We run water monitoring for nuclear sites and build our own field instruments.
We need an automated analyser that measures tritium in water and can be left alone in a small plant room.

1. It draws its own samples, adds scintillation liquid, mixes and counts them, and reports over Ethernet.
2. It uses our 20 mL scintillation vials: 28 mm diameter, 58 mm tall with a 24 mm screw cap, closed to as much as 1.6 N m. One loading holds at least 80.
3. The handling can lift 0.25 kg, for heavier test vials. Swapping the counted vial takes under 2 minutes.
4. No room light reaches the detector. On average over all directions, at most 1% of outside gamma rays of 0.66 MeV reach the vial.
5. Waiting vials stay at 14 to 20 °C in a room of up to 28 °C. The operator can see them without opening anything.
6. Water arrives at up to 6 bar; supply and drain are 6 mm tube. Liquids come in 5 L canisters with DIN 50 necks. A full canister that leaks must stay inside, and a power cut must shut off the water.
7. Mains is 230 V through an IEC C14 inlet, 550 W on average.
8. Over everything it is at most 1,700 mm high, 900 wide and 1,200 deep, and weighs at most 250 kg. It rolls into place and stands level.
9. Nobody can reach moving parts while they run. It has an emergency stop, and touchable metal is earthed.
10. Our technicians service it with hand tools. Whatever a leaking vial soils in the counter comes out without a hoist.
11. We need 20 a year.
12. Our workshop turns, welds, prints plastics, mills, saws and works sheet metal. Suppliers nearby offer forging, moulding, castings, gears, springs, extrusion, coating, circuit boards and catalogue parts.

The designer's answer:

Two needs pull against each other: a gamma shield, which is heavy, and 250 kg in all. The shield therefore comes first, and the rest is built light around it.

**A shield that opens**

Tritium's light is faint, so two photomultipliers face the vial and only coincident pulses count. Lead attenuates 0.66 MeV gammas by about 0.125 per mm. Away from the seam and the cable channel, the wall round the chamber is at least 42 mm thick, which passes e^(-0.125 × 42) = 0.5%. The lead comes to about 104 kg.

I could leave the shield fixed and lower the vial through a 60 mm well. Its lead plug would weigh only 1.3 kg. But the vial holder's lid is 80 mm wide, so after a leak it could not come out through that well. I split the shield instead. One half slides 90 mm aside, which uncovers the holder. Four screws free the lid, and the PTFE reflector lifts out by hand. The price is about 60 kg of moving mass.

That half rides on two 15 mm profile rails. Rolling drag is about 63 kg × 9.81 × 0.01 = 6 N. With seal and switch I estimate 35 N, against the actuator's 60 N. At 10 mm/s it opens in 9 s, and its screw locks itself.

Lead creeps and holds threads badly, so each half is an A356 case, sand-cast because 20 a year pays for a pattern but not for a die. Walls are 8 mm with 1° of draft. The case is machined and painted first, then a bought lead casting slides in cold and is bedded in 2 mm of black resin. Pouring molten lead in would burn the paint and soften the alloy. Two nested lead steps close the seam, and a 4.5 mm foam tape squeezed to 3 mm keeps light out. A microswitch in the high-voltage unit's feed makes only when the shield is shut.

**Carrying that weight**

The frame is slotted 6063 profile. A 30 mm post weighs about 1.05 kg/m, where 30 × 30 × 2 steel tube weighs 1.76 and would need welded fixings. The detector, some 130 kg, sits on two cross beams spanning 704 mm. Treated as a central load of 650 N each, a 30 × 60 beam sags 0.3 mm; a 30 × 30 would sag 1.9 mm. The deck has a cut-out round the shield and carries none of it. Four levelling castors stand under the corners.

**Ninety-eight vials in reach of one hand**

A carousel is the obvious magazine, but 80 vials in one ring at a 33.3 mm pitch need a circle of 848 mm, which fills the allowed width. Two flat racks of 7 × 7 take 466 mm and hold 98. The pitch suits the fingers: opened to let go, they reach 18.5 mm from the vial's axis, and the next cap starts at 21.3. The racks sit in a drawer, so loading is from the front.

A gantry serves racks, counter, uncapping clamp and mixer. Y, X and the dosing slide share one screw module: an 8 × 10 ball screw, a 12 mm rail, and a NEMA 17 motor folded back beside the body on a belt. The motor gives 0.17 N m at speed, so 2π × 0.17 × 0.85 / 0.01 = 90 N. The bridge and all it carries, about 6.3 kg, need 13 N at 2 m/s². One driven Y beam is enough, and the other is the same body without screw or motor. These axes lie level and need no brake.

Z lifts about 1.45 kg with the test vial, 14 N against a rated 55 N. Its Tr8 × 2 screw holds by itself. The hand is a bought rotary gripper, rated 1.5 N m and 2 N m at peak. At 200 N its toothed steel fingers pass 4 × 0.4 × 106 N × 0.012 m = 2.0 N m. The clamp's rubber pads hold the vial against 3.6 N m, so the cap turns and the vial doesn't. The mixer orbits the vial on a 2 mm eccentric, and two needles on the dosing slide fill it.

Module bodies are sawn from one 6063 section and then milled, for both lengths share it. Carriages, blocks and mounts are milled 6061. Dowels locate the driven Y module, the dosing slide and the head. Where two dowels stand far apart, the second enters a slot, so hole pitch can't jam them. Belt covers are printed, since 20 a year won't pay for a mould.

**Water above, mains below**

Canisters stand at the bottom in a welded stainless tray. Round them it holds 660 × 338 × 44 mm less three canisters' footprints, 6.2 L. Electrics sit on a shelf above, under a drip roof that drains into the tray. Hoses pass behind the shelf, and most leads go round the roof with a drip loop. The inlet valve is itself the bulkhead in the rear skin and is normally closed, so nothing inside is under supply pressure except while a sample is drawn. A leak sensor lies in the tray. Two energy chains feed the gantry.

Clear acrylic panes close the top. With the aluminium rear panel they measure about 2.6 m², so at 4 W/m²K and 10 K they let in 104 W. A thermoelectric cooler rated 190 W hangs on the rear panel. A compressor would draw less, but our technicians could not open its refrigerant circuit on site.

Skins, door and brackets are laser-cut and, where needed, folded, without tooling of their own.

**Building and servicing it**

Posts, floor and tanks come first, then the shelf, detector beams and drip roof. The detector is built aside and hoisted in. The deck, complete with stations, drawer and gantry, is lowered over it. Cooler, panes, wiring and skins follow. To change a photomultiplier, the moving half is unscrewed through holes in the tub and lifted out through the deck's cut-out.

**Against the brief**

- Sampling, preparation, counting and reporting: the devices are all in the model, but the control software isn't; with it, the whole cycle is to be tested.
- Vials: met, 98. Caps at 1.6 N m: within the 2 N m peak but above the continuous 1.5, and dependent on friction; to be tested.
- Lifting 0.25 kg: met, 14 N of 55. Swap: I estimate 50 s of the 120 allowed, 18 of them for the shield; Z's speed under load isn't shown, so it is to be timed.
- Gamma: 0.5% through the chamber wall, but only 20 mm of lead stands behind the left tube, which passes 8% in that narrow direction. The average is to be tested, as is darkness.
- Temperature: not shown. The 104 W leaves out the motors' heat and what rises from the electrics through the aluminium deck. Both must be worked out against the cooler's output at 28 °C, then tested, since that output falls as the room warms. Vials in view: met.
- Water at 6 bar: met. The valve and the filter and regulator behind it are all rated for 10 bar, since a rating of 6 would leave no margin. The valve shuts without power. Canister leak: met, 6.2 L for 5. Ports for 6 mm tube and caps for DIN 50 necks: met.
- Power: the inlet is a C14. Steady loads take about 300 W at 24 V and motion up to 190 W more in bursts. The average is to be measured.
- Size: met. It is 1,680 high, 812 wide over the stop button (839 with the castors swung out), and 1,064 deep from handle to cooler.
- Mass: missed. I estimate 255 kg, and I keep the lead. Skins and door are aluminium, for in steel they would weigh 3.1 m² × 1.2 mm × 5.15 g/cm³ = 19 kg more. At least 5 kg must still come out of the deck and the detector's base, whose stiffness then has to be worked out. That only just reaches 250 on an estimate, so the first machine must be weighed.
- Rolling and levelling: the castors' pads lift the wheels 8.5 mm. On an uneven floor two opposite castors may carry nearly all, some 128 kg each, and their rating has to be checked against that.
- Guarding: met. The drawer stays locked until the hand is parked, and opening it cuts the motors. The rear door needs a key, but behind it a finger could reach the moving half through the tub's 14 mm holes. So a magnetic safety switch inside the rear skin, which senses the door through the aluminium, cuts the motors as the drawer's does. An emergency stop is fitted. Earthing: missed in part. Skins, door, frame, deck, rear panel and the screen's aluminium case have earth wires. Toothed washers bite through the paint and join the cooler box to the rear panel. The drawer front has no wire. It must get one with slack for its travel, and where slack for 300 mm can lie without being caught has to be worked out.
- Hand tools: met but for the photomultipliers, whose change takes a hoist for the 60 kg half; whether that is allowed is still to be asked. Soiled parts out without a hoist: missed in part. Lid and reflector lift out by hand, but liquid that runs out at the reflector's ends reaches the tubes and the cradle, and those need a hoist. A clear window sealed into each end of the reflector must keep the liquid in; its seal, since glue hardly grips PTFE, and the light it costs have to be tested.
- Twenty a year: the processes suit small lots, but the workshop's hours per machine have yet to be added up.

Two more trade-offs are mine. Y reaches only 2 mm past the outermost vial places at each end. And there is no shutter, so the tubes lose their voltage at every swap and counting waits while they settle.

Three changes aren't in the model below yet: the last 5 kg out of deck and base, the drawer front's earth wire and the reflector's windows. All three hold up its release: the wire protects people, and without the other two it misses the brief.

design.py (build123d, millimetres) builds the pieces and their assembly, and ends with product, the parts list, where each made piece names the folder of its shop programs. Part 1 of 7:

FILE: design.py
import math
from collections import defaultdict
from contextlib import contextmanager

from build123d import *


UP, DOWN, RIGHT, LEFT, BACK, FORE = (0, 0, 1), (0, 0, -1), (1, 0, 0), (-1, 0, 0), (0, 1, 0), (0, -1, 0)
SIDES = (-1, 1)

# Metric fasteners: pitch, clearance hole, counterbore; ISO 4762 head and key; ISO 7380 head, height and key
PITCH = {3: 0.5, 4: 0.7, 5: 0.8, 6: 1, 8: 1.25}
CLEAR = {3: 3.4, 4: 4.5, 5: 5.5, 6: 6.6, 8: 9}
COUNTERBORE = {3: 6.5, 4: 8.5, 5: 10, 6: 11, 8: 15}
CAP_HEAD = {3: (5.5, 2.5), 4: (7, 3), 5: (8.5, 4), 6: (10, 5), 8: (13, 6)}
BUTTON_HEAD = {3: (5.7, 1.65, 2), 4: (7.6, 2.2, 2.5), 5: (9.5, 2.75, 3), 6: (10.5, 3.3, 4), 8: (14, 4.4, 5)}
SUNK_HEAD = 2.24  # ISO 10642: head over thread diameter
CLINCH_HOLE, CLINCH_SHANK, CLINCH_D, CLINCH_H = 5.4, 0.9, 7.9, 2  # M4 self-clinching nut
DOWEL_LEAD = 0.3  # ISO 2338 m6 pins stand in reamed H7 holes, with this lead-in
DOWEL_SLOT = 2  # of two dowels that stand far apart, the second enters a slot that much longer than wide
DIAMOND_PLAY, DIAMOND_RHOMBUS = 0.02, (0.4, 0.7)  # of two that stand close, the second is a diamond pin: its play in a reamed hole; its flats' half diagonals, in diameters

# Frame of slot-8 profile
PROFILE, SLOT, LIP, CAVITY, CAVITY_DEEP, SLOT_DEEP, SLOT_FLOOR, CORE = 30, 8.2, 2.1, 16.5, 5.5, 9, 9.5, 6.8
FRAME_X, FRAME_Y, FRAME_TOP = 382, 416, 1674  # outer faces
POST_X, POST_Y = FRAME_X - PROFILE / 2, FRAME_Y - PROFILE / 2
INNER_X, INNER_Y = FRAME_X - PROFILE, FRAME_Y - PROFILE
CASTOR_H, FOOT_T, FOOT_SIZE = 102, 10, 140
FRAME_FOOT = CASTOR_H + FOOT_T
DECK_Z, DECK_T = 1062, 8
FLOOR_RAIL_Z, SHELF_RAIL_Z, DECK_RAIL_Z = FRAME_FOOT + PROFILE / 2, 545, DECK_Z - DECK_T - PROFILE / 2
SCREEN_RAIL_Z, REAR_RAIL_Z, TOP_BEAM_Z = 1274, 1442, FRAME_TOP - PROFILE
LOWER_SLOT_Z, UPPER_SLOT_Z = TOP_BEAM_Z - PROFILE / 2, TOP_BEAM_Z + PROFILE / 2
KEY_HOLE, CORE_THREAD = 6.5, 22  # the key reaches each joining screw through the profile
CASTOR_IN, CASTOR_PITCH, CASTOR_PLATE, CASTOR_PLATE_T = 42, 66, 84, 4
CASTOR_RING, CASTOR_TRAIL, WHEEL_D, WHEEL_W, WHEEL_Z = 78, 45, 63, 30, 40
CASTOR_BOLTS = [(a * CASTOR_PITCH / 2, b * CASTOR_PITCH / 2) for a in SIDES for b in SIDES]
FOOT_SCREWS = [(CASTOR_IN - PROFILE / 2, -80), (-80, CASTOR_IN - PROFILE / 2), (CASTOR_IN - PROFILE / 2, -55), (-55, CASTOR_IN - PROFILE / 2)]

# Skins, door and panes; holes are (across, height) on each wall, seen from outside
SKIN_T, SKIN_TOP, PANE_T, PANEL_T, RETURN = 1.2, 1057, 3, 1.5, 57
EDGE_BREAK = 0.3  # cut edges: brushed round on skins, door, rear panel and cooler box before the powder coat, chamfered on the drawer's face
SKIN_ROWS, PANE_ROWS = (135, 530, DECK_RAIL_Z), (1080, 1375, UPPER_SLOT_Z)
DOOR_U, DOOR_Z, DOOR_DEEP, DOOR_GAP = (-358, 380), (222, 930), 12, 0.8
DOORWAY_U, DOORWAY_Z = (-345, 325), (240, 912)
HINGE_Z, HINGE_LEAF, HINGE_X, HINGE_Y, HINGE_R, DOOR_SWING = (352, 800), 30, 379, 423.5, 5.5, 189
HINGE_SCREWS, HINGE_PLAY = (8, 22), 0.5  # from the parting of the leaves; the door's lift between its two hinges
LATCH_AT, LATCH_D, LATCH_FLATS, CAM_SQUARE, CAM_T = (303, 700), 19, 16, 6, 2.5
DOOR_SWITCH_AT, DOOR_SWITCH, DOOR_SWITCH_SCREWS, DOOR_MAGNET_T = (338, 620), (16, 36, 13), (-12, 12), 8  # inside the rear skin; the magnet on the shut door is within 5 of it
VENT_Z, VENT_SLOT, VENT_PITCH, VENT_COUNT = (320, 820), (5, 80), 15, 30
INLET_AT = (250, 980)  # IEC 60320 C14
INLET_COVER, INLET_COVER_T, INLET_BOSS_D, INLET_LEAD_HOLES = (30, 53, 53), 2, 9, (6.5, 8)  # its room round the tabs and their receptacles; holes for the mains lead and two earth wires
HEAT_INSERT_D, HEAT_INSERT_L = 4, 6  # M3
DATA_AT, DATA_D, WATER_AT, WATER_D = (170, 980), 16, [(-95, 202), (95, 202)], 12  # supply and drain
STOP_AT, STOP_D = (300, 960), 22  # 22.3 mm panel hole of IEC 60947-5
RESET_AT, RESET_D = (240, 960), 16
SCREEN_Z, BEZEL, SCREEN_BODY, DISPLAY, BEZEL_T, SCREEN_DEEP = 1386, (257, 196), (243, 180), (214, 121), 8, 22
SCREEN_CLAMPS = [(u, SCREEN_BODY[1] / 2, BACK) for u in (-105, 0, 105)] + [(s * SCREEN_BODY[0] / 2, v, (s, 0, 0)) for s in SIDES for v in (-72, 72)]
SCREEN_LAMPS, SCREEN_CLAMP_TAIL = [(s * 4, -80) for s in SIDES], 20
SCREEN_EARTH = (20, -60)  # M4 thread in the back of its case
CAMERA_PLATE_D, CAMERA_Z, CAMERA_T, CAMERA_REACH = 124, 1642, 2, 63
CAMERA_SCREWS = [(30 * math.cos(math.radians(a)), 30 * math.sin(math.radians(a))) for a in (60, 180, 300)]

# Cooler box on the rear panel; y from the panel's outside
COOLER_X, COOLER_Z, COOLER_W, COOLER_H, COOLER_DEEP, COOLER_T, PARTITION_Y = 70, 1380, 333, 424, 195, 1.5, 88
COOLER_TOP_SCREWS = [(s * 135, 198) for s in SIDES]
COOLER_RAIL_SCREWS = [(s * 135, REAR_RAIL_Z - COOLER_Z) for s in SIDES]
HOOD_SCREW_Z, HOOD_SCREW_Y = (-170, 170), (12, PARTITION_Y + 12)
AIR_X, AIR_W, AIR_H, AIR_Z = -87, 68, 110, (152, -94)  # return slots and the fan, from the box's middle
PELTIER_SCREWS = [(a * 76, b * 100) for a in SIDES for b in SIDES]
PELTIER_SINK, PELTIER_TRAY_Z, PELTIER_DRAIN, PELTIER_SOCKET = (60, 115), -133, (-30, -20), (45, -55, -100)
COOLER_DUCT, FAN_WINDOW = (-50, -182), 86
WARM_FAN, WARM_FAN_BORE, WARM_FAN_Z, SHROUD_T, SHROUD_RIM = 120, 114, (-65, 65), 25, 10  # the fans squeeze the shroud by a quarter
WARM_SLOT, INTAKE_PITCH, OUTLET_PITCH, OUTLET_Z, SIDE_OUTLETS = 7, 11, 12, (148, 200), (-156.5, 100.5)
LINING_T, LINING_Y = 10, (21, 8)  # closed-cell foam round the cold chamber; where it starts at the sides and at the ends

# Detector; its own frame has y = 0 on the tube axis
DETECTOR_Y, TUBE_Z, VIAL_X = 4, 1040, -50
BASE_L, BASE_W, BASE_T, BASE_Z, BEAM_Y = 660, 250, 20, 905, 116
TUB_T, TUB_X, TUB_Y = 1.5, 345, 132
TUB_Z = BASE_Z - BASE_T - TUB_T
TUB_KEY_D, SERVICE_OPEN = 14, 60  # with the shield that far open, a key reaches the moving half's bracket screws through the tub
BASE_SCREWS = [(x, s * BEAM_Y) for x in (-270, 160) for s in SIDES]
BASE_END_HOLES, BASE_SPARES = (-85, 85), [(275, -96), (295, -96)]
RAIL_BED, RAIL_BED_X, RAIL_BED_W = 1, -24, 15.1  # each rail lies in a milled seat
SHIELD_Z, BLOCK, TAIL_W, TAIL_H, PAD_W = 940, 200, 149, 171, 145  # widths at the foot; the pads are milled for the brackets
CAST_DRAFT, CAST_R, CORE_R, CORE_PRINTS = 1, 5, 3, (40, -170)
SHELL_T, BED_T, LEAD_DENSITY, RESIN_DENSITY = 8, 2, 11.34, 1.1  # the cases' walls, and the resin between case and lead
GUSSET, GUSSET_ENDS = 48, (-121, 6)  # the cases' corners are filled for threads and dowels, from the tail to short of the seam
LIFT_EYES = [[(x, s * y) for x, y in pair for s in SIDES] for pair in (((-135, 84), (-215, 59)), ((20, 84), (120, 59)))]  # M8, in block and tail, round each half's centre of gravity
LIFT_DEEP = 16  # for DIN 580 eye bolts; plugs close the threads in use
SHIELD_X = (-317, -161, 54, 228)  # tail's end, block's end of the fixed half; block's end, tail's end of the moving one
SEAM_X, CHIN_X, KNEE_Z, SEAM_GAP = -102, -32, 104, 3  # the knee is measured from the shield's foot
SEAL_T, SEAL_W = 4.5, 8  # the foam tape, free; the shut shield squeezes it into the gap
STEPS = [(10, 86, 12, 186), (20, 72, 24, 172)]  # rise, half width, bottom and top of each nested step
STEP_PLAY, STEP_CORNER, STEP_ROOT, KNEE_R = 2, 7, 3, 6
AXIS_Z, BORE_D, BORE_ENDS = TUBE_Z - SHIELD_Z, (72, 76), (-285, 188)
CHAMBER_X, CHAMBER_W, CHAMBER_FLOORS, CHAMBER_TOP, CHAMBER_R = (-85, -10), 88, (56, 53), 148, 5  # the vial holder stands on the fixed half's floor
DUCT_W, DUCT_Z, DUCT_X, DUCT_D = 20, 48, -270, 24  # the leads' channel under the tubes, and their one shaft, in the fixed half
PLINTH_X, PLINTH_W = (-325, CHIN_X), 212
PLINTH_WINDOW, PLINTH_WINDOW_R = (PLINTH_X[0] + 35, PLINTH_X[1] - 35, 65), 14
PLINTH_SCREWS, PLINTH_SINK = [(x, s * 62) for x in (-305, -52) for s in SIDES], 7
PLINTH_DOWELS, FOOT_DOWEL_X, FOOT_DOWEL_Y = [(x, 0) for x in (-305, -52)], (-130, 30), 88
FOOT_DOWELS = [[(x, s * FOOT_DOWEL_Y) for s in SIDES] for x in FOOT_DOWEL_X]
FOOT_DOWEL_HOLE = (6, 9)  # diameter and depth, under plinth and shield
SLED_X, SLED_T, SHIELD_STROKE = (5, 235), 8, 90
BRACKET_L, BRACKET_LEG, BRACKET_T, BRACKET_HOLE, BRACKET_X, PAD_R = 120, 31, 4, 21, (-239, 141), 8
BRACKET_SIDE, BRACKET_FOOT = (-48, 48), (-38, 38)
RAIL15 = dict(w=15, h=15, waist=11, pitch=60, screw=4, head=7.5, sink=5.3, top=28, gap=4.3, wide=34, long=61.4, steel=39.4, bx=26, by=26, deep=5, nipple=5)
SHIELD_RAIL_L, SHIELD_RAIL_X, SHIELD_RAIL_Y, SHIELD_BLOCK_X = 330, 160, 62, (40, 196)
RAM_D, RAM_Z, RAM_X, ROD_D, LUG_X, ANCHOR_T = 22, 13, (-16, 160), 10, 190, 12
ANCHOR_X = (RAM_X[0] - ANCHOR_T / 2, LUG_X + ANCHOR_T + SHIELD_STROKE + 2 + ANCHOR_T / 2)
ANCHOR_SCREW_Y, LUG_SCREW_Y, ANCHOR_H, LUG_H = 16, 11, 26, 24
FLAG_X, FLAG_T, FLAG_SCREWS, FLAG_SLOT, SENSOR_Y, SENSOR_SCREWS = 105, 2, (-24, -12), 8, -107, (-8.5, 8.5)
SHIELD_SENSORS = [(FLAG_X, SENSOR_Y), (FLAG_X + SHIELD_STROKE, SENSOR_Y)]
INTERLOCK_AT, INTERLOCK_PRESSED = (-41, 18), 9  # the switch's middle on the plinth's back, x and height; its plunger's tip with the shield shut
STRIKER_SCREWS, STRIKER_T, STRIKER_Z, STRIKER_SLOT = (16, 32), 8, (-16, 2), 9
BASE_DUCTS, BASE_DUCT_D = [(DUCT_X, 0), (-18, -86), (-18, 86)], 28
COAX_D, COAX_PITCH, PLUG_D, PLUG_T, PLUG_LAYERS, PLUG_Z = 3, 5, 27, 4, 3, 26
CONDUIT, CONDUIT_T, CONDUIT_Z, CONDUIT_SCREWS = 10, 1, (15, 115), (30, 100)  # along a tube's housing
COUPLER, COUPLER_PITCH, COUPLER_SCREWS, COUPLER_GROOVE = (36, 24, 10), 12, (-12, 12), 26  # under the holder
COAX_HOLES = [(a * COAX_PITCH / 2, b * COAX_PITCH / 2) for a in SIDES for b in SIDES]
HOLDER_L, HOLDER_W, HOLDER_Z, WINDOW_D, WAIST_D, WELL_D, VIAL_SEAT = 56, 76, (CHAMBER_FLOORS[0] - AXIS_Z, 18), 46, 30, 42, -16  # heights from the tubes' axis
LID_T, LID_OVER, LID_PLAY, LID_SCREWS = 4, 2, 0.3, [(a * 13, b * 33) for a in SIDES for b in SIDES]
LID_TOP, LID_SHOULDERS, LID_CHANNEL, LID_CHANNEL_Z = 35, (28, 24), (13, 17), 29  # half widths, below and above
REFLECTOR_PIN_Z, REFLECTOR_PLAY = -22, 0.2  # the tip of its set screw; its room at each tube's face
HOLDER_BOLTS, INSERT_D, INSERT_L, INSERT_THREAD = [(s * 31, -38) for s in SIDES], 10, 27, 16  # into brass inserts in the lead
TUBE_PLATE_T, TUBE_PLATE_H, TUBE_PLATE_CORNER = 4, 70, 15
TUBE_SCREWS = [(s * y, z) for y, z in ((33.5, 12), (22, -28)) for s in SIDES]
PMT_D, PMT_FACE, PMT_L, SOCKET_D, SOCKET_L = 51, 25, 137, 56, 68
HOUSING_D, HOUSING_BORE, HOUSING_L, RIM_D, RIM_T, RIM_PLAY = 60, 52, 132, 64, 3, 0.2
COLLAR_D, COLLAR_L, COLLAR_LAP, COLLAR_SCREW, COLLAR_STEP, SPANNER_Z = 66, 30, 12, 24, 64, 114

# Screw modules: x along the travel from the body's idle end, z up from its foot, the motor on the +y side
MODULE_W, MODULE_H, LONG_BODY, SHORT_BODY = 40, 44, 577, 527
BED_Z, SCREW_Z, STRIP_W, STRIP_T, SIDE_HOLE_Z = 6, 30, 20, 1.5, 13
PORTS = [(s * 15, 5) for s in SIDES]  # end screws, y and z
END_DOWELS, FOOT_DOWEL_END, RAIL_SEAT = [(s * 17, 15) for s in SIDES], 100, 12.2
BODY_DOWEL_D = 4
GREASE_D, GREASE_END, GREASE_Z = 3.2, 10, 28
TOP_GREASE_X, BRIDGE_COVER_GAP = 500, 1  # the X module lies on its -y wall, so its screw is greased through the other
STOP_L, STOP_Y, STOP_TOP, BODY_FLOOR = 12, (6.2, 14), 35, 8  # a block that ends the travel short of the body's end
MOUNT_Y, MOUNT_END, TRAY_HOLES, SWITCH_X = 11, 60, (30, 290, 510), {LONG_BODY: 532, SHORT_BODY: 332}
RAIL12 = dict(w=12, h=8, waist=10, pitch=25, screw=3, head=6, sink=4.5, top=13, gap=3, wide=27, long=45.4, steel=32.4, bx=20, by=20, deep=3.5)
RAIL12_SHORT = dict(RAIL12, long=34.7, steel=21.7, bx=15)
CAP_T, BEARING_BLOCK_T, MOTOR_PLATE_T, COVER_DEEP, COVER_WALL, STRIP_SCREW_Y, STRIP_SCREW_X = 10, 18, 6, 27, 2, 6.5, 4.5
CARRIAGE_L, CARRIAGE_W, CARRIAGE_Z, WING_Z, CHANNEL_Z, BLOCK_SHIFT = 62, 33, BED_Z + RAIL12["top"], 53, 41, -6
WING_X, WING_Y = (-24, 12, 24), 13.5
WING_DOWELS = [(BLOCK_SHIFT, s * WING_Y) for s in SIDES]
BALL_SCREW_D, LEAD, NUT_D, NUT_L, NUT_FLANGE, NUT_FLANGE_T, NUT_BOLT = 8, 10, 18, 20, (31, 20), 4, 12.5
IDLE_SEAT, FIXED_SEAT, IDLE_JOURNAL = 13, 15, 6.005  # one 686 bearing, on a k5 journal and free to float in its seat, and two 696
BELT_C, MOTOR_Z, PULLEY_TEETH, BELT_PITCH, PULLEY_L, PULLEY_HUB, BELT_W = 55, 22, 20, 2, 16, 7, 6
MOTOR_Y = math.sqrt(BELT_C**2 - (SCREW_Z - MOTOR_Z) ** 2)
MOTOR_SLIDE = (-2, 1)  # in to slip the belt on, out to tighten it
NEMA17, NEMA17_BOLT, MOTOR_PILOT, MOTOR_L, MOTOR_CAP, SHAFT_D, SHAFT_L, SHAFT_FLAT = 42, 31, 22, 68, 14, 5, 24, 2  # NEMA 17 face
SOCKET_X, SOCKET_H = 9, 6
NEMA17_BOLTS = [(a * NEMA17_BOLT / 2, b * NEMA17_BOLT / 2) for a in SIDES for b in SIDES]
PLATE_Y, PLATE_Z = (COVER_WALL - MODULE_W / 2, 74.5), (COVER_WALL, MODULE_H - COVER_WALL)
PLATE_SCREWS = [(s * 12, z) for s in SIDES for z in (19, 37)]
COVER_SCREW_Y, COVER_SCREW_Z, BUMPER_D, BUMPER_T, MAGNET_D, MAGNET_T = 25, (13, 29), 8, 2, 6, 3

# Gantry
GANTRY_POST, GANTRY_POST_H, BEAM_PLATE_T = 45, 244, 8
POST_DOWELS = [(s * 9, 0) for s in SIDES]
BEAM_X, GANTRY_POST_Y, BEAM_START = (-311, 288.5), (-270.5, 362.5), -236
BEAM_Z = DECK_Z + GANTRY_POST_H + BEAM_PLATE_T
BRIDGE_Y, BRIDGE_X, BRIDGE_T, BRIDGE_LEGS, BRIDGE_BACK, X_START = 279, (-331, 309), 6, (60, 50), 296, -311
BRIDGE_Z = BEAM_Z + WING_Z
X_AXIS_Z = BRIDGE_Z + BRIDGE_T + MODULE_W / 2
CHAIN_H, CHAIN_W, CHAIN_Z, CHAIN_END_L, CHAIN_END_T, CHAIN_SCREWS = 15, 27, 9, 30, 2, (8, 20)  # energy chain 10 x 20 inside, and its end brackets
Y_CHAIN_X, Y_CHAIN_ENDS, Y_CHAIN_BEND = 336, (100, 306), 30  # its plane, the mouths of its two brackets and the middle of its bend
X_CHAIN_START, X_CHAIN_HEAD, X_CHAIN_BEND, X_CHAIN_OUT = 135, 63, -215, 14
ARM_T, ARM_X, ARM_DEEP, ARM_LEG, ARM_SCREWS = 3, (272, 352), 38, (308, 30), [(280, 20), (300, 20)]
TRAY_T, TRAY_W, TRAY_NARROW, TRAY_Y, TRAY_Z = 1.5, 55.5, 11, (-287, 145, 341), 4
TRAY_EYES = [(11, y + k * 14) for y in (-254, 110) for k in (-1, 0, 1)]

# Z slide and head: x from the tool axis, y from the Z body's back, z from the Z body's foot
HEAD_X, X_MIN, ADAPTER_T, Z_FOOT = -249, -265, 20, 1294
Z_BACK = BRIDGE_BACK - WING_Z - ADAPTER_T
Z_W, Z_DEEP, Z_H, Z_WALL, Z_BED, Z_SCREW_Y, Z_LEAD, Z_RANGE = 36, 47, 176, 3, 6, -29, 2, (-134, 4)
ADAPTER_Z, ADAPTER_SCREWS = (81, 194), [(s * 11, z) for s in SIDES for z in (90, 160)]
ADAPTER_DOWELS, ADAPTER_DOWEL_HOLE = [(-11, 105), (11, 145)], (3, 6)
Z_END_SCREWS, Z_TOP_T, Z_END_T = [(s * 13, -Z_BED / 2) for s in SIDES], 5, 3
NEMA14, NEMA14_BOLT, Z_MOTOR_L = 35, 26, 26  # NEMA 14 face
Z_MOTOR_BOLTS = [(a * NEMA14_BOLT / 2, Z_SCREW_Y + b * NEMA14_BOLT / 2) for a in SIDES for b in SIDES]
Z_CARRIAGE_Z, Z_CARRIAGE_H, Z_NUT_D, Z_NUT_BOLT = 135, 30, 10.2, 5.7
Z_BLOCK_Z = Z_CARRIAGE_Z + RAIL12_SHORT["long"] / 2
Z_BLOCK_SCREWS = [(a * RAIL12_SHORT["by"] / 2, Z_BLOCK_Z + b * RAIL12_SHORT["bx"] / 2) for a in SIDES for b in SIDES]
Z_COVER_Z, Z_COVER_T, Z_COVER_SCREWS, Z_SWITCH_AT = (1, 121), 1, [(-23.5, 8), (-23.5, 114)], (-34, 137)
Z_WINDOW, Z_WINDOW_R = (-36, -14, 18, 104), 6  # the screw is greased through here
GROOVE_W, GROOVE_DEEP, GROOVE_R = 10, 1.5, 3  # for the gripper's lead
TABLE_Y, TABLE_T, TABLE_Z, TABLE_FOOT_T = -49, 13, (-17, 202), 8
ANGLE_X, ANGLE_T, ANGLE_SCREWS = (-36, 144), 2, (-20, 20)
GRIPPER, MOUNT_Z, MOUNT_H, MOUNT_BOLT, MOUNT_SCREW_X = 38, 49, 23, 12, 5
TOOL_Y = TABLE_Y - TABLE_T - GRIPPER / 2
MOUNT_BOLTS = [(a * MOUNT_BOLT, b * MOUNT_BOLT) for a in SIDES for b in SIDES]
GRIPPER_MOTOR_H, GRIPPER_H, JAW_Z, JAW_OPEN, JAW_STROKE, FINGER_TIP = 62, 96, -110, 16.5, 7, -145  # from the gripper's top
PINION_D, PINION_L = 4, 12
FINGER_T, FINGER_W, FINGER_SCREW_Z, FINGER_SCREW_Y, VEE = 5, 13, -116, 3.3, 20
FINGER_NOTCH, TOOTH_PITCH, TOOTH_DEEP, TOOTH_L = 5.5, 1.5, 0.7, 12
PAD, PAD_T, PAD_SQUEEZE = (7, 16), 1, 0.15
GRIPPER_PILOT, GRIPPER_PILOT_H = 18, 2

# Vials, racks and drawer
VIAL_D, VIAL_H, VIAL_CAP_D, VIAL_CAP_H, VIAL_HEEL, POCKET_D = 28, 58, 24, 14, 1.5, 28.5  # 20 mL scintillation vial
VIAL_PITCH, VIAL_ROWS, VIAL_Z, RACK_Y = 33.3, 7, 1078, -238
RACK_W, RACK_L, RACK_T, RACK_BASE_T, RACK_STANDOFF, RACK_SPACER = VIAL_ROWS * VIAL_PITCH - 0.2, 236, 4, 5, 25, 8
RACK_X = [s * VIAL_ROWS * VIAL_PITCH / 2 for s in SIDES]
RACK_POSTS = [(a * 112.5, b * 113) for a in SIDES for b in SIDES]
WALL_X, WALL_T, WALL_H, WALL_Y, WALL_SCREWS = 254, 10, 52, -400, (20, 150, 280)
SLIDE_L, SLIDE_T, SLIDE_Z = 300, 12.7, 1092
DRAWER_T, DRAWER_L, DRAWER_H, DRAWER_FRONT, DRAWER_FRONT_T, DRAWER_FACE = 2, 297, 38, (566, 104), 15, (542, 88)
DRAWER_X, DRAWER_Z, DRAWER_FRONT_Z = WALL_X - SLIDE_T, VIAL_Z - RACK_BASE_T - DRAWER_T, DECK_Z + 2
DRAWER_SCREWS = [(x, 28) for x in (-200, 0, 200)]
CATCH_X, CATCH_LIFT, DRAWER_MAGNET_Z = 186, 15, DECK_Z + 17
LOCK_X, LOCK, LOCK_SCREWS, ARMATURE, ARMATURE_SCREWS = -201, (70, 17, 25), (-28, 28), (50, 6, 22), (-15, 15)  # the drawer's electromagnetic lock
HANDLE_PITCH, HANDLE_OUT, HANDLE_D, HANDLE_R, HANDLE_Z = 96, 28, 8, 10, 44  # 96 mm furniture pitch

# Stations behind the shield
STATION_Y, MIXER_X, FUNNEL_X, CLAMP_X, FREE_DECK = 162, -239, -121, 30, (160, 100)
CUP_D, CUP_H, CUP_STEM, CUP_STEM_H, CUP_MOUTH, CUP_MOUTH_H, CUP_FLOOR, CUP_LIFT = 55, 87, 40, 30, 44, 20, 24, 2
CUP_THROW, CUP_SEAT, CUP_SEAT_DEEP, CUP_RELIEF, CUP_PIN_R, CUP_SLOT, CUP_SLOT_DEEP = 2, 20.95, 15, 18, 15.5, 3.1, 4  # the seat is 0.05 tight on two 6801 bearings
CRANK_Z, CRANK_COLLAR, CRANK_COLLAR_H, CRANK_JOURNAL, CRANK_H = 1, 15, 6, 12.005, 16  # the eccentric, with a k5 journal
FUNNEL_D, FUNNEL_H, FUNNEL_STEM, FUNNEL_BOWL, FUNNEL_DEEP, FUNNEL_BORE, FUNNEL_TAIL = 26, 66, 8, 22, 24, 4.5, 28  # the stem suits an 8 mm push-in fitting
FUNNEL_SCREWS, REDUCER_L, REDUCER_DEEP = [(s * 9, 0) for s in SIDES], 36, 16
STAND_DOWELS, STAND_DOWEL_HOLE, CLAMP_DOWELS = [(6, -9), (94, 9)], (4, 7), [(68, s * 9) for s in SIDES]
STAND_X, STAND_W, STAND_T, STAND_SCREWS, CLAMP_BODY, CLAMP_SCREWS = (-18, 112), 32, 16, (20, 104), (40, 96), (52, 84)  # from the vial's axis
CLAMP_JAW_Z, CLAMP_JAW_T, CLAMP_JAW_IN, CLAMP_JAW_SCREWS, CLAMP_RANGE = (12, 30), 9, 12, (27, 35), (-2, 5)
CLAMP_AXIS_Z = sum(CLAMP_JAW_Z) / 2
DOSING_Y, DOSING_START, DOSING_X, DOSING_RANGE = 230, -280, 28, (-200, 35)
# Where the X and the dosing carriage meet a stop block, along the body: the way it faces, and its bumper's tip
MODULE_STOPS = {LONG_BODY: [(1, X_MIN - X_START - CARRIAGE_L / 2)],
                SHORT_BODY: [(1, DOSING_X + DOSING_RANGE[0] - DOSING_START - CARRIAGE_L / 2), (-1, DOSING_X + DOSING_RANGE[1] - DOSING_START + CARRIAGE_L / 2 + NUT_FLANGE_T + 3)]}
NOZZLE_X, NOZZLE_Z, NOZZLE_T, NOZZLE_FRONT, NOZZLE_REAR, NOZZLE_H = (-19, 54), 53, 3, -27, 41, 69  # from the dosing carriage's top
NEEDLE_D, NEEDLE_WALL, NEEDLE_IN, NEEDLE_DROP, NEEDLE_R, FITTING_D = 3, 0.5, 4, 26, 9, 8
VALVE_X, VALVE_Z, VALVE_SCREWS, VALVE_PORT, VALVE_H = (24, 54), 45, (-6.5, 6.5), 11, 40
GUARD_X, GUARD_Y, GUARD_H, GUARD_T, GUARD_FOOT, GUARD_WINDOW, GUARD_SCREWS = (127, 268), 201, 133, 3, 22, (150, 237, 36, 79), (150, 250)
PUMP_PANEL_X, PUMP_PANEL_Y, PUMP_PANEL_H, PUMP_PANEL_DEEP, PUMP_PANEL_T = (-286, 264), 326, 358, 60, 2
PUMP_PANEL_NOTCH, PUMP_PANEL_SCREWS, PUMP_PANEL_FOOT, PUMP_PANEL_HOLE = (205, 243, 306), (-230, -10, 200), 16, (-270, 17)
PUMPS, PUMP_HEAD, PUMP_SCREW, PUMP_PORTS = [(168, 203), (168, 32)], 44, 18, [(228, 119), (228, 25)]

# Deck
DECK_SCREWS = [(s * POST_X, y) for s in SIDES for y in (-305, 0, 305)] + [(a * 305, b * POST_Y) for a in SIDES for b in SIDES]
DECK_SENSOR, DRAWER_SWITCH = (311, -88), (226, -96)
DECK_SENSORS = [DECK_SENSOR, DRAWER_SWITCH]
SPARE_HOLES, SPARE_SENSOR, BUSH_WALL = [(306, 239, 16), (-289, 288, 12)], (311, 96), 1.2
BLANK_AT, BLANK, BLANK_SCREWS, BLANK_HOLE = (143, 128), (30, 34, 4), [(0, s * 11) for s in SIDES], 12
DUCTS = {"cooler": (20, 369, 30), "pumps": (110, 369, 30), "gantry": (230, 369, 30), "clamp": (CLAMP_X + 128, STATION_Y, 22),
         "screen": (-336, -370, 22), "dosing": (150, 272, 22), "nozzles": (-15, 278, 22)}

# Floor and shelf
FLOOR_T, SHELF_T, SHELF_Y = 2, 2, (-60, 380)
FLOOR_SCREWS = [(s * POST_X, y) for s in SIDES for y in (-250, 250)]
SHELF_SCREWS = [(s * POST_X, y) for s in SIDES for y in (-20, 340)]
DRIP_TRAY, DRIP_TRAY_Y, DRIP_T, LEAK_SENSOR_AT = (660, 340, 45), 245, 1, (-310, 360)  # 6 L round the tanks; it reaches the rear skin, under valve and drain
TANK, TANK_X, TANK_Y, TANK_SHOULDER, TANK_WALL = (145, 190, 250), (-200, 0, 200), 290, 215, 1.5  # waste, scintillator and its spare
NECK_Y, NECK_D, NECK_BORE, NECK_H, CAP_D, CAP_H, CAP_TOP, CAP_PORT_X = 50, 50, 42, 28, 58, 22, 4, 12  # DIN 50 canister thread
OVERFLOW_Z, OVERFLOW_L, PORT_H, LINE_D, TUBING_D = 195, 8, 14, 6, 3
DRIP_ROOF_X, DRIP_ROOF_Y, DRIP_ROOF_Z, DRIP_ROOF_LIP, DRIP_ROOF_T, DRIP_ROOF_EARS, DRIP_ROOF_DRAIN = INNER_X - 1.5, (-150, 380), 760, 20, 1.5, (20, 300), (320, 360)
FILTER_AT, FILTER_SCREWS, FILTER_PORT = (100, 200), (-15, 15), 18  # it hangs under the shelf, over the drip tray
INLET_VALVE, INLET_COIL_D, INLET_COIL_TOP, INLET_SPIGOT, INLET_PORT = (26, 22, 34), 22, 36, 14, 8  # in the rear skin, between two tanks and under the doorway's sill
SUPPLY_RISER_Y = 150  # the water and the valve's lead rise behind the tanks, as seen from the door
# Boxed units on the shelf: place, size, pitch of the four M4 holes in the base
UNITS = {
    "Detector supply": ((-60, 150), (124, 102, 54), (105, 86)),
    "High voltage unit": ((70, 20), (110, 70, 32), (90, 50)),
    "Analyser": ((240, 30), (180, 120, 45), (150, 90)),
    "Preamplifier": ((260, 160), (90, 55, 25), (70, 35)),
    "Mains filter": ((-270, 160), (85, 52, 30), (65, 32)),
}
SUPPLY_AT = (-230, 20)
DIN_AT, DIN_L, DIN_SCREWS = (-195, 300), 300, (-140, 140)  # EN 60715 rail, 35 x 7.5
DIN_UNITS = {"Breaker": (-108, 36, 70), "Safety relay": (-75, 22.5, 100), "Contactor": (-38, 45, 75), "Terminals": (25, 72, 40), "Earth terminals": (95, 56, 40)}  # place, width, height
BOARD, BOARD_T, BOARD_AT, BOARD_LIFT = (140, 100), 1.6, [(40, 290), (220, 290)], 10
BOARD_HOLES = [(a * 65, b * 45) for a in SIDES for b in SIDES]
MOTOR_PLUGS, SENSOR_PLUGS, BUS_PLUGS = [(x, 43) for x in (-45, -15, 15, 45)], [(12 * k - 52, -43) for k in range(6)], [(64, y) for y in (-14, -28)]
VALVE_PLUG, LOCK_PLUG, TOOL_PLUG, SUPPLY_PLUG, LOGIC_PLUG = (28, -43), (46, -43), (64, 6), (-63, 8), (-64, -16)
EARTH_AT, DECK_EARTH_AT, FRAME_EARTH_Z, LOCK_WASHER_T, CONTACT_WASHER_T, EARTH_LUG_T, EARTH_LUG_L = (-320, 230), (-100, 360), 780, 0.5, 1, 0.8, 16
SKIN_EARTH_AT = {"Rear skin": (300, 985), "Door": (-280, 700), "Left skin": (-320, 720), "Right skin": (340, 780), "Front skin": (0, 700), "Rear panel": (60, 1140)}


# ---------------------------------------------------------------- features, used inside BuildPart
HANGS = (Align.CENTER, Align.CENTER, Align.MAX)
STANDS = (Align.CENTER, Align.CENTER, Align.MIN)
CUT = Mode.SUBTRACT


def facing(points, way):
    return [Location(Plane(Vector(p), z_dir=way)) for p in points]


def on_z(points, z):
    return [(x, y, z) for x, y in points]


def on_y(points, y):
    return [(x, y, z) for x, z in points]


def on_x(points, x):
    return [(x, y, z) for y, z in points]


def about(centre, points):
    return [(centre[0] + a, centre[1] + b) for a, b in points]


def box(x0, x1, y0, y1, z0, z1, r=0, along="z", mode=Mode.ADD):
    """A block between those faces; r rounds its four edges that run along that axis."""
    x, y, z = sorted((x0, x1)), sorted((y0, y1)), sorted((z0, z1))
    plane, u, v, w = {"z": (Plane.XY, x, y, z), "x": (Plane.YZ, y, z, x), "y": (Plane.ZX, z, x, y)}[along]
    with BuildSketch(plane.offset(w[0])) as outline:
        with Locations((sum(u) / 2, sum(v) / 2)):
            RectangleRounded(u[1] - u[0], v[1] - v[0], r) if r else Rectangle(u[1] - u[0], v[1] - v[0])
    extrude(outline.sketch, amount=w[1] - w[0], dir=plane.z_dir, mode=mode)


def prism(corners, plane, start, end, mode=Mode.ADD):
    """A polygon on the plane, drawn out along its normal; a corner's third number is its radius."""
    with BuildSketch(plane.offset(start)) as outline:
        with BuildLine():
            Polyline(*[c[:2] for c in corners], close=True)
        make_face()
        for c in corners:
            if len(c) > 2:
                fillet(outline.vertices().sort_by_distance((*c[:2], 0))[0], c[2])
    extrude(outline.sketch, amount=end - start, dir=plane.z_dir, mode=mode)


def turned(corners, mode=Mode.ADD):
    """An outline of (radius, z), revolved about z."""
    with BuildSketch(Plane.XZ) as outline:
        with BuildLine():
            Polyline(*corners, close=True)
        make_face()
    revolve(outline.sketch, Axis.Z, mode=mode)


def slot_box(centre, width, slide, x0, x1):
    """The faces of a slot through x, for what may slide that far along y."""
    y, z = centre
    return x0, x1, y + slide[0] - width / 2, y + slide[1] + width / 2, z - width / 2, z + width / 2


def boss(points, way, d, height):
    with Locations(*facing(points, way)):
        Cylinder(d / 2, height, align=STANDS)


def drill(points, way, d, depth, lead_in=0):
    """Holes into the face that looks along way."""
    with Locations(*facing(points, way)):
        Cylinder(d / 2, depth, align=HANGS, mode=CUT)
        if lead_in:
            Cone(d / 2, d / 2 + lead_in, lead_in, align=HANGS, mode=CUT)


def tap(points, way, d, depth):
    """Blind threads, with the core hole three pitches deeper."""
    drill(points, way, d, depth)
    drill(points, way, round(d - PITCH[d], 1), depth + 3 * PITCH[d])


def counterbore(points, way, d, depth, sunk):
    drill(points, way, CLEAR[d], depth)
    drill(points, way, COUNTERBORE[d], sunk)


def countersink(points, way, d, depth):
    drill(points, way, CLEAR[d], depth, lead_in=(SUNK_HEAD * d - CLEAR[d]) / 2)


def ream(points, way, d, depth):
    """Dowel holes."""
    drill(points, way, d, depth, lead_in=DOWEL_LEAD)


def hole_and_slot(points, way, d, depth):
    """For two dowels: the hole sets the place, and the slot, which points at it, only the direction."""
    hole, slot = (Vector(p) for p in points)
    ream([hole], way, d, depth)
    for lead, deep, taper in ((0, depth, 0), (DOWEL_LEAD, DOWEL_LEAD, 45)):
        with BuildSketch(Plane(slot, x_dir=slot - hole, z_dir=-Vector(way))) as outline:
            SlotCenterToCenter(DOWEL_SLOT, d + 2 * lead)
        extrude(outline.sketch, amount=deep, taper=taper, mode=CUT)


def fold(start, end, inward, rise, height, t, ears=0, top_r=0):
    """A flange with its bend, of inner radius t. start to end is the outside corner line; the sheet lies inward of it and stops 2 t short."""
    start, end = Vector(start), Vector(end)
    run, length = (end - start).normalized(), (end - start).length
    with BuildSketch(Plane(start, x_dir=inward, z_dir=Vector(inward).cross(Vector(rise)))) as bend:
        with Locations((2 * t, 2 * t)):
            Circle(2 * t)
            Circle(t, mode=CUT)
        Rectangle(2 * t, 2 * t, align=(Align.MIN, Align.MIN), mode=Mode.INTERSECT)
    extrude(bend.sketch, amount=length, dir=run)
    face = Plane(start, x_dir=run, z_dir=run.cross(Vector(rise)))
    with BuildSketch(face) as leg:
        with Locations((-ears, 2 * t)):
            Rectangle(length + 2 * ears, height - 2 * t, align=(Align.MIN, Align.MIN))
        if top_r:
            fillet(leg.vertices().group_by(Axis.Y)[-1], top_r)
    extrude(leg.sketch, amount=t, dir=inward)


def pan(x0, x1, y0, y1, height, t):
    """A sheet on z = 0 with four flanges folded up, its corners nearly closed."""
    r, ears = 2 * t, t - 0.3
    box(x0 + r, x1 - r, y0 + r, y1 - r, 0, t)
    for x, inward in ((x0, RIGHT), (x1, LEFT)):
        fold((x, y0 + r, 0), (x, y1 - r, 0), inward, UP, height, t, ears)
    for y, inward in ((y0, BACK), (y1, FORE)):
        fold((x0 + r, y, 0), (x1 - r, y, 0), inward, UP, height, t, ears)


def hexagon(across, z0, z1, mode=Mode.ADD):
    with BuildSketch(Plane.XY.offset(z0)) as outline:
        RegularPolygon(across / 2, 6, major_radius=False)
    extrude(outline.sketch, amount=z1 - z0, mode=mode)


# ---------------------------------------------------------------- fasteners
def make_cap_screw(d, length):
    head, key = CAP_HEAD[d]
    with BuildPart() as screw:
        turned([(0, -length), (0.38 * d, -length), (d / 2, 0.12 * d - length), (d / 2, 0), (head / 2, 0), (head / 2, 0.9 * d), (head / 2 - 0.1 * d, d), (0, d)])
        hexagon(key, 0.45 * d, d, CUT)
    return screw.part


def make_button_screw(d, length):
    head, height, key = BUTTON_HEAD[d]
    with BuildPart() as screw:
        turned([(0, -length), (0.38 * d, -length), (d / 2, 0.12 * d - length), (d / 2, 0), (head / 2, 0), (head / 2, 0.15 * height), (0.42 * head, 0.55 * height), (0.65 * key, height), (0, height)])
        hexagon(key, 0.4 * height, height, CUT)
    return screw.part


def make_sunk_screw(d, length):
    with BuildPart() as screw:
        turned([(0, -length), (0.4 * d, -length), (d / 2, 0.1 * d - length), (d / 2, (1 - SUNK_HEAD) * d / 2), (SUNK_HEAD * d / 2, 0), (0, 0)])
        hexagon(BUTTON_HEAD[d][2], -0.4 * d, 0, CUT)
    return screw.part


def make_set_screw(d, length):
    with BuildPart() as screw:
        turned([(0, -length), (0.38 * d, -length), (d / 2, 0.12 * d - length), (d / 2, 0), (0, 0)])
        hexagon(d / 2, -0.65 * d, 0, CUT)
    return screw.part


def make_clinch_nut():
    with BuildPart() as nut:
        turned([(2, -CLINCH_SHANK), (CLINCH_HOLE / 2, -CLINCH_SHANK), (CLINCH_HOLE / 2, 0), (CLINCH_D / 2, 0), (CLINCH_D / 2, CLINCH_H), (2, CLINCH_H)])
    return nut.part


def make_dowel(d, length):
    with BuildPart() as pin:
        Cylinder(d / 2, length, align=STANDS)
        chamfer(pin.edges().filter_by(GeomType.CIRCLE), 0.1 * d)
    return pin.part


def make_diamond_pin(d, length, shank):
    """Its head, which starts under the face that it is set in, bears on two lands along y, and has room along x."""
    x, y = (k * d for k in DIAMOND_RHOMBUS)
    with BuildPart() as pin:
        add(make_dowel(d - DIAMOND_PLAY, length))
        with BuildSketch(Plane.XY.offset(shank)) as flats:
            Circle(d)
            Polygon((x, 0), (0, y), (-x, 0), (0, -y), mode=CUT)
        extrude(flats.sketch, amount=length - shank, mode=CUT)
    return pin.part


def make_nut(d, across, height):
    with BuildPart() as nut:
        hexagon(across, 0, height)
        drill([(0, 0, height)], UP, d, height)
    return nut.part


def make_sleeve(bore, d, height):
    with BuildPart() as sleeve:
        Cylinder(d / 2, height, align=STANDS)
        Cylinder(bore / 2, height, align=STANDS, mode=CUT)
    return sleeve.part


def make_hammer_nut(d, sprung=False):
    """A sprung one bears on the slot's floor, and so stays where it is put in an upright slot."""
    half, across, thick, bevel, rib, corner = 3.9, 8, 4.2, 1.8, 1.6, 3.5
    with BuildPart() as nut:
        prism([(-across, 0), (-across, bevel - thick), (bevel - across, -thick), (across - bevel, -thick), (across, bevel - thick), (across, 0)], Plane.YZ, -half, half)
        prism([(-half, -across, corner), (half, -across), (half, across, corner), (-half, across)], Plane.XY, -thick, 0, Mode.INTERSECT)
        prism([(-half, -half, corner), (half, -half), (half, half, corner), (-half, half)], Plane.XY, 0, rib)
        drill([(0, 0, rib)], UP, d, rib + thick)
        if sprung:
            turned([(2.5, -thick), (3.25, -thick), (3.25, LIP - SLOT_DEEP), (2.5, LIP - SLOT_DEEP)])
    return nut.part


def make_bumper():
    with BuildPart() as bumper:
        Cone(BUMPER_D / 2 - 0.65, BUMPER_D / 2, BUMPER_T, align=HANGS)
    return bumper.part


def make_magnet():
    with BuildPart() as magnet:
        Cylinder(MAGNET_D / 2, MAGNET_T, align=STANDS)
    return magnet.part


def make_chain_bracket():
    """The end of an energy chain, which leaves toward -x; the leads are tied to its comb."""
    half, t = CHAIN_W / 2, CHAIN_END_T
    with BuildPart() as bracket:
        box(0, CHAIN_END_L, -half, half, 0, t)
        for s in SIDES:
            prism([(0, t), (CHAIN_END_L - 6, t), (CHAIN_END_L - 14, t + CHAIN_H), (0, t + CHAIN_H, 6)], Plane.XZ, s * (half - 3), s * half)
        with Locations((CHAIN_END_L, 0, 0)), GridLocations(1, 6, 1, 4):
            Box(10, 2.5, t, align=STANDS, mode=CUT)
        countersink([(x, 0, t) for x in CHAIN_SCREWS], UP, 3, t)
    return bracket.part


def make_bulkhead(d, bore, outside, inside):
    """A threaded union through a wall: its hexagon stands on z = 0."""
    with BuildPart() as union:
        hexagon(d + 4, 0, 4)
        boss([(0, 0, 4)], UP, d - 1, outside - 4)
        boss([(0, 0, 0)], DOWN, d, inside)
        drill([(0, 0, outside)], UP, bore, outside + inside)
    return union.part


def make_bushing(d):
    """Lines a hole in the deck; its slit skirt snaps out underneath."""
    r, bore, under = d / 2, d / 2 - BUSH_WALL, -DECK_T - 0.2
    with BuildPart() as bushing:
        turned([(bore, 0.5), (bore + 1, 1.5), (r + 2, 1.5), (r + 2, 0), (r, 0), (r, under), (r + 0.5, under), (r - 0.3, under - 3), (bore, under - 3)])
        with Locations((0, 0, -1)), PolarLocations(r, 6):
            Box(5, 1.5, 12, align=HANGS, mode=CUT)
    return bushing.part


# ---------------------------------------------------------------- catalogue units
BALL_BEARING_SLIDE_H = 35  # height of the slide
BALL_BEARING_SLIDE_L = 300  # length, shut
BALL_BEARING_SLIDE_DEEP = 12.7  # thickness, from cabinet to drawer
BALL_BEARING_SLIDE_T = 1.0  # steel thickness
BALL_BEARING_SLIDE_BALL = 3.2  # ball diameter
BALL_BEARING_SLIDE_MH = 28  # height of the middle rail
BALL_BEARING_SLIDE_DH = 21  # height of the drawer rail
BALL_BEARING_SLIDE_CX = [37, 165, 261]  # screw holes of the cabinet rail, back from the front end
BALL_BEARING_SLIDE_DX = [35, 150, 265]  # screw holes of the drawer rail, back from the front end
BALL_BEARING_SLIDE_HOLE = 4.5  # screw hole


def ball_bearing_slide_helper(height, web, lip, turned, back, front):
    low = min(web, lip)
    with BuildPart() as rail:
        with BuildSketch(Plane.YZ.offset(back)):
            with Locations((0, low)):
                Rectangle(height, abs(lip - web), align=(Align.CENTER, Align.MIN))
            with Locations((0, low + (BALL_BEARING_SLIDE_T if web < lip else -BALL_BEARING_SLIDE_T))):
                Rectangle(height - 2 * BALL_BEARING_SLIDE_T - 2 * turned, abs(lip - web), align=(Align.CENTER, Align.MIN), mode=Mode.SUBTRACT)
            with Locations((0, (web + lip) / 2)):
                Rectangle(height - 2 * BALL_BEARING_SLIDE_T, abs(lip - web) - 2 * BALL_BEARING_SLIDE_T, mode=Mode.SUBTRACT)  # the edges turn in over the balls
        extrude(amount=front - back)
        fillet(rail.edges().filter_by(Axis.X).group_by(Axis.Z)[0 if web < lip else -1], BALL_BEARING_SLIDE_T)
    return rail.part


def make_ball_bearing_slide_cabinet_rail():
    with BuildPart() as rail:
        add(ball_bearing_slide_helper(BALL_BEARING_SLIDE_H, 0, BALL_BEARING_SLIDE_DEEP - 1.8, 1.5, -BALL_BEARING_SLIDE_L, 0))
        with Locations(*[Location((-BALL_BEARING_SLIDE_L / 2, s * (BALL_BEARING_SLIDE_H + BALL_BEARING_SLIDE_MH - 2 * BALL_BEARING_SLIDE_T) / 4, 7.6), (0, 90, 0)) for s in (-1, 1)]):
            Cylinder(BALL_BEARING_SLIDE_BALL / 2 + 0.05, BALL_BEARING_SLIDE_L + 1, mode=Mode.SUBTRACT)  # the balls' tracks
        with Locations((-BALL_BEARING_SLIDE_L + BALL_BEARING_SLIDE_T / 2, 0, 0)):
            Box(BALL_BEARING_SLIDE_T, BALL_BEARING_SLIDE_H / 3, BALL_BEARING_SLIDE_DEEP - 3, align=(Align.CENTER, Align.CENTER, Align.MIN))  # the stop at the back
        with Locations(*[(-x, 0, BALL_BEARING_SLIDE_T) for x in BALL_BEARING_SLIDE_CX]):
            Hole(BALL_BEARING_SLIDE_HOLE / 2)
        with BuildSketch():
            with Locations(*[(-x - 16, 0) for x in BALL_BEARING_SLIDE_CX[:2]]):
                SlotOverall(10, BALL_BEARING_SLIDE_HOLE, rotation=90)
        extrude(amount=BALL_BEARING_SLIDE_T, mode=Mode.SUBTRACT)  # to set the height
    return rail.part

def make_ball_bearing_slide_middle_rail():
    with BuildPart() as rail:
        add(ball_bearing_slide_helper(BALL_BEARING_SLIDE_MH, 3.4, BALL_BEARING_SLIDE_DEEP - 1.4, 1.5, 3 - BALL_BEARING_SLIDE_L, -1))
        with Locations(*[(-x, 0, 4) for x in BALL_BEARING_SLIDE_CX]):
            Hole(5)  # lets the cabinet's screws through
        with Locations(*[Location((-0.74 * BALL_BEARING_SLIDE_L, s * (BALL_BEARING_SLIDE_H + BALL_BEARING_SLIDE_MH - 2 * BALL_BEARING_SLIDE_T) / 4, 7.6), (0, 90, 0)) for s in (-1, 1)]):
            Cylinder(BALL_BEARING_SLIDE_BALL / 2, 0.44 * BALL_BEARING_SLIDE_L)  # the outer rows of balls, drawn as bars
        with Locations(*[Location((-0.26 * BALL_BEARING_SLIDE_L, s * (BALL_BEARING_SLIDE_MH + BALL_BEARING_SLIDE_DH - 2 * BALL_BEARING_SLIDE_T) / 4, 7.6), (0, 90, 0)) for s in (-1, 1)]):
            Cylinder(BALL_BEARING_SLIDE_BALL / 2, 0.44 * BALL_BEARING_SLIDE_L)  # the inner rows
    return rail.part


def make_ball_bearing_slide_drawer_rail():
    with BuildPart() as rail:
        add(ball_bearing_slide_helper(BALL_BEARING_SLIDE_DH, BALL_BEARING_SLIDE_DEEP, 5.2, 0, 3 - BALL_BEARING_SLIDE_L, 0))
        with Locations(*[Location((-BALL_BEARING_SLIDE_L / 2, s * (BALL_BEARING_SLIDE_MH + BALL_BEARING_SLIDE_DH - 2 * BALL_BEARING_SLIDE_T) / 4, 7.6), (0, 90, 0)) for s in (-1, 1)]):
            Cylinder(BALL_BEARING_SLIDE_BALL / 2 + 0.05, BALL_BEARING_SLIDE_L + 1, mode=Mode.SUBTRACT)
        with Locations(*[(-x, 0, BALL_BEARING_SLIDE_DEEP) for x in BALL_BEARING_SLIDE_DX]):
            Hole(BALL_BEARING_SLIDE_HOLE / 2)
    return rail.part


BOARD_POST_M = 3  # thread, major diameter
BOARD_POST_L = 10  # length
BOARD_POST_AF = 5.5  # width across flats
BOARD_POST_DEPTH = 5.0  # thread depth from each end; half of L where it runs right through


def make_board_post_standoff():
    up = (Align.CENTER, Align.CENTER, Align.MIN)
    with BuildPart() as standoff:
        Cylinder(0.59 * BOARD_POST_AF, BOARD_POST_L, align=up)
        chamfer(standoff.edges().filter_by(GeomType.CIRCLE), 0.08 * BOARD_POST_AF)  # turned ends, which cut the hexagon's corners
        with BuildSketch():
            RegularPolygon(BOARD_POST_AF / 2, 6, major_radius=False, rotation=30)
        extrude(amount=BOARD_POST_L, mode=Mode.INTERSECT)
        with Locations((0, 0, 0), (0, 0, BOARD_POST_L - BOARD_POST_DEPTH)):
            Cylinder(BOARD_POST_M / 2, BOARD_POST_DEPTH, align=up, mode=Mode.SUBTRACT)  # threads, at their major diameter
    return standoff.part


RACK_POST_M = 3  # thread, major diameter
RACK_POST_L = 25  # length
RACK_POST_AF = 5.5  # width across flats
RACK_POST_DEPTH = 8  # thread depth from each end; half of L where it runs right through


def make_rack_post_standoff():
    up = (Align.CENTER, Align.CENTER, Align.MIN)
    with BuildPart() as standoff:
        Cylinder(0.59 * RACK_POST_AF, RACK_POST_L, align=up)
        chamfer(standoff.edges().filter_by(GeomType.CIRCLE), 0.08 * RACK_POST_AF)  # turned ends, which cut the hexagon's corners
        with BuildSketch():
            RegularPolygon(RACK_POST_AF / 2, 6, major_radius=False, rotation=30)
        extrude(amount=RACK_POST_L, mode=Mode.INTERSECT)
        with Locations((0, 0, 0), (0, 0, RACK_POST_L - RACK_POST_DEPTH)):
            Cylinder(RACK_POST_M / 2, RACK_POST_DEPTH, align=up, mode=Mode.SUBTRACT)  # threads, at their major diameter
    return standoff.part


EMERGENCY_STOP_D = 22  # threaded body in the hole
EMERGENCY_STOP_COLLAR = 29.5  # collar diameter
EMERGENCY_STOP_COLLAR_H = 11  # collar height
EMERGENCY_STOP_HEAD = 30  # mushroom head diameter
EMERGENCY_STOP_HEAD_H = 19  # head height
EMERGENCY_STOP_RISE = 39  # head's top above the panel, without a key
EMERGENCY_STOP_TRAVEL = 5  # travel to the latch
EMERGENCY_STOP_KEY_D = 0  # lock barrel in the head, 0 for twist release
EMERGENCY_STOP_PANEL = 2  # panel thickness that it is drawn for
EMERGENCY_STOP_MAX_PANEL = 5  # thickest panel
EMERGENCY_STOP_NUT = 29  # fixing ring diameter
EMERGENCY_STOP_NUT_H = 6  # fixing ring height
EMERGENCY_STOP_DEEP = 47  # depth behind the panel's front, without solder tabs
EMERGENCY_STOP_BLOCK_W = 10  # width of one contact block
EMERGENCY_STOP_BLOCK_L = 38  # length of the contact blocks
EMERGENCY_STOP_BLOCKS = 2  # contact blocks side by side
EMERGENCY_STOP_SCREW = 5.5  # head of a terminal screw, turned from behind (0: solder tabs)
EMERGENCY_STOP_TERM_W = 0  # solder tab's width (0: screw terminals)
EMERGENCY_STOP_TERM_T = 0  # solder tab's thickness
EMERGENCY_STOP_TERM_L = 0  # solder tab's length


def make_emergency_stop_body():
    with BuildPart() as body:
        Cylinder(EMERGENCY_STOP_COLLAR / 2, EMERGENCY_STOP_COLLAR_H, align=(Align.CENTER, Align.CENTER, Align.MIN))
        fillet(body.edges().group_by(Axis.Z)[-1], 1.2)
        Cylinder(EMERGENCY_STOP_D / 2, EMERGENCY_STOP_MAX_PANEL + EMERGENCY_STOP_NUT_H + 2, rotation=(180, 0, 0), align=(Align.CENTER, Align.CENTER, Align.MIN))
        with Locations((0, 0, EMERGENCY_STOP_COLLAR_H)):
            Cylinder(0.41 * EMERGENCY_STOP_D + 0.15, 2 * EMERGENCY_STOP_TRAVEL + 2, mode=Mode.SUBTRACT)  # the head's stem slides here
    return body.part


def make_emergency_stop_head():
    with BuildPart() as head:
        with Locations((0, 0, EMERGENCY_STOP_RISE - EMERGENCY_STOP_HEAD_H / 2)):
            Cylinder(EMERGENCY_STOP_HEAD / 2, EMERGENCY_STOP_HEAD_H)
        fillet(head.edges().group_by(Axis.Z)[-1], 0.5 * EMERGENCY_STOP_HEAD_H)
        fillet(head.edges().group_by(Axis.Z)[0], 1.5)
        with Locations((0, 0, EMERGENCY_STOP_COLLAR_H - 0.8)):
            Cylinder(0.41 * EMERGENCY_STOP_D, EMERGENCY_STOP_RISE - EMERGENCY_STOP_COLLAR_H - 2, align=(Align.CENTER, Align.CENTER, Align.MIN))
        if EMERGENCY_STOP_KEY_D:
            with Locations((0, 0, EMERGENCY_STOP_RISE - 1)):
                Cylinder(EMERGENCY_STOP_KEY_D / 2, 5, align=(Align.CENTER, Align.CENTER, Align.MIN))
            with Locations((0, 0, EMERGENCY_STOP_RISE + 4)):
                Box(2, 0.55 * EMERGENCY_STOP_KEY_D, 6, mode=Mode.SUBTRACT)  # keyway
        else:
            with BuildSketch(Plane.XY.offset(EMERGENCY_STOP_RISE)):  # arrows that show the way to turn
                for a in (0, 120, 240):
                    SlotArc(CenterArc((0, 0), 0.19 * EMERGENCY_STOP_HEAD, a, 60), 0.035 * EMERGENCY_STOP_HEAD)
                    with Locations(Location((0.19 * EMERGENCY_STOP_HEAD * math.cos(math.radians(a)), 0.19 * EMERGENCY_STOP_HEAD * math.sin(math.radians(a)), 0), (0, 0, a + 30))):
                        RegularPolygon(0.07 * EMERGENCY_STOP_HEAD, 3)
            extrude(amount=-0.7, mode=Mode.SUBTRACT)
    return head.part


def make_emergency_stop_nut():
    with BuildPart() as nut:
        with Locations((0, 0, -EMERGENCY_STOP_PANEL - EMERGENCY_STOP_NUT_H / 2)):
            Cylinder(EMERGENCY_STOP_NUT / 2, EMERGENCY_STOP_NUT_H)
            with PolarLocations(EMERGENCY_STOP_NUT / 2, 12):
                Cylinder(0.05 * EMERGENCY_STOP_NUT, EMERGENCY_STOP_NUT_H, mode=Mode.SUBTRACT)
            Cylinder(EMERGENCY_STOP_D / 2, EMERGENCY_STOP_NUT_H, mode=Mode.SUBTRACT)
    return nut.part


def make_emergency_stop_contacts():
    top = -EMERGENCY_STOP_MAX_PANEL - EMERGENCY_STOP_NUT_H - 2
    with BuildPart() as contacts:
        with Locations((0, 0, top - 3)):
            Box(EMERGENCY_STOP_COLLAR, EMERGENCY_STOP_COLLAR, 6)  # coupling on the body's end
        fillet(contacts.edges().filter_by(Axis.Z), 2)
        with Locations((0, 0, (top - 6 - EMERGENCY_STOP_DEEP) / 2)):
            with GridLocations(EMERGENCY_STOP_BLOCK_W, 0, EMERGENCY_STOP_BLOCKS, 1):
                Box(EMERGENCY_STOP_BLOCK_W - 0.3, EMERGENCY_STOP_BLOCK_L, EMERGENCY_STOP_DEEP + top - 6)
        if EMERGENCY_STOP_SCREW:
            with GridLocations(EMERGENCY_STOP_BLOCK_W, EMERGENCY_STOP_BLOCK_L, EMERGENCY_STOP_BLOCKS, 2):
                with Locations((0, 0, 8 - EMERGENCY_STOP_DEEP)):
                    Box(4.5, 12, 4.5, mode=Mode.SUBTRACT)  # the wire goes in at the block's end
            with GridLocations(EMERGENCY_STOP_BLOCK_W, EMERGENCY_STOP_BLOCK_L - 10, EMERGENCY_STOP_BLOCKS, 2):
                with Locations((0, 0, -EMERGENCY_STOP_DEEP)):
                    Cylinder(EMERGENCY_STOP_SCREW / 2 + 0.5, 6, mode=Mode.SUBTRACT)
                with Locations((0, 0, 2.2 - EMERGENCY_STOP_DEEP)):
                    Cylinder(EMERGENCY_STOP_SCREW / 2, 2.4)  # terminal screw, sunk
                with Locations((0, 0, 1 - EMERGENCY_STOP_DEEP)):
                    Box(EMERGENCY_STOP_SCREW, 1, 1.6, mode=Mode.SUBTRACT)
        else:
            with Locations((0, 0, -EMERGENCY_STOP_DEEP - EMERGENCY_STOP_TERM_L / 2)):
                with GridLocations(EMERGENCY_STOP_BLOCK_W, EMERGENCY_STOP_BLOCK_L - 1.6 * EMERGENCY_STOP_TERM_W, EMERGENCY_STOP_BLOCKS, 2):
                    Box(EMERGENCY_STOP_TERM_W, EMERGENCY_STOP_TERM_T, EMERGENCY_STOP_TERM_L)
    return contacts.part


IEC_INLET_SWITCH_W = 50  # overall width
IEC_INLET_SWITCH_H = 51.5  # overall height
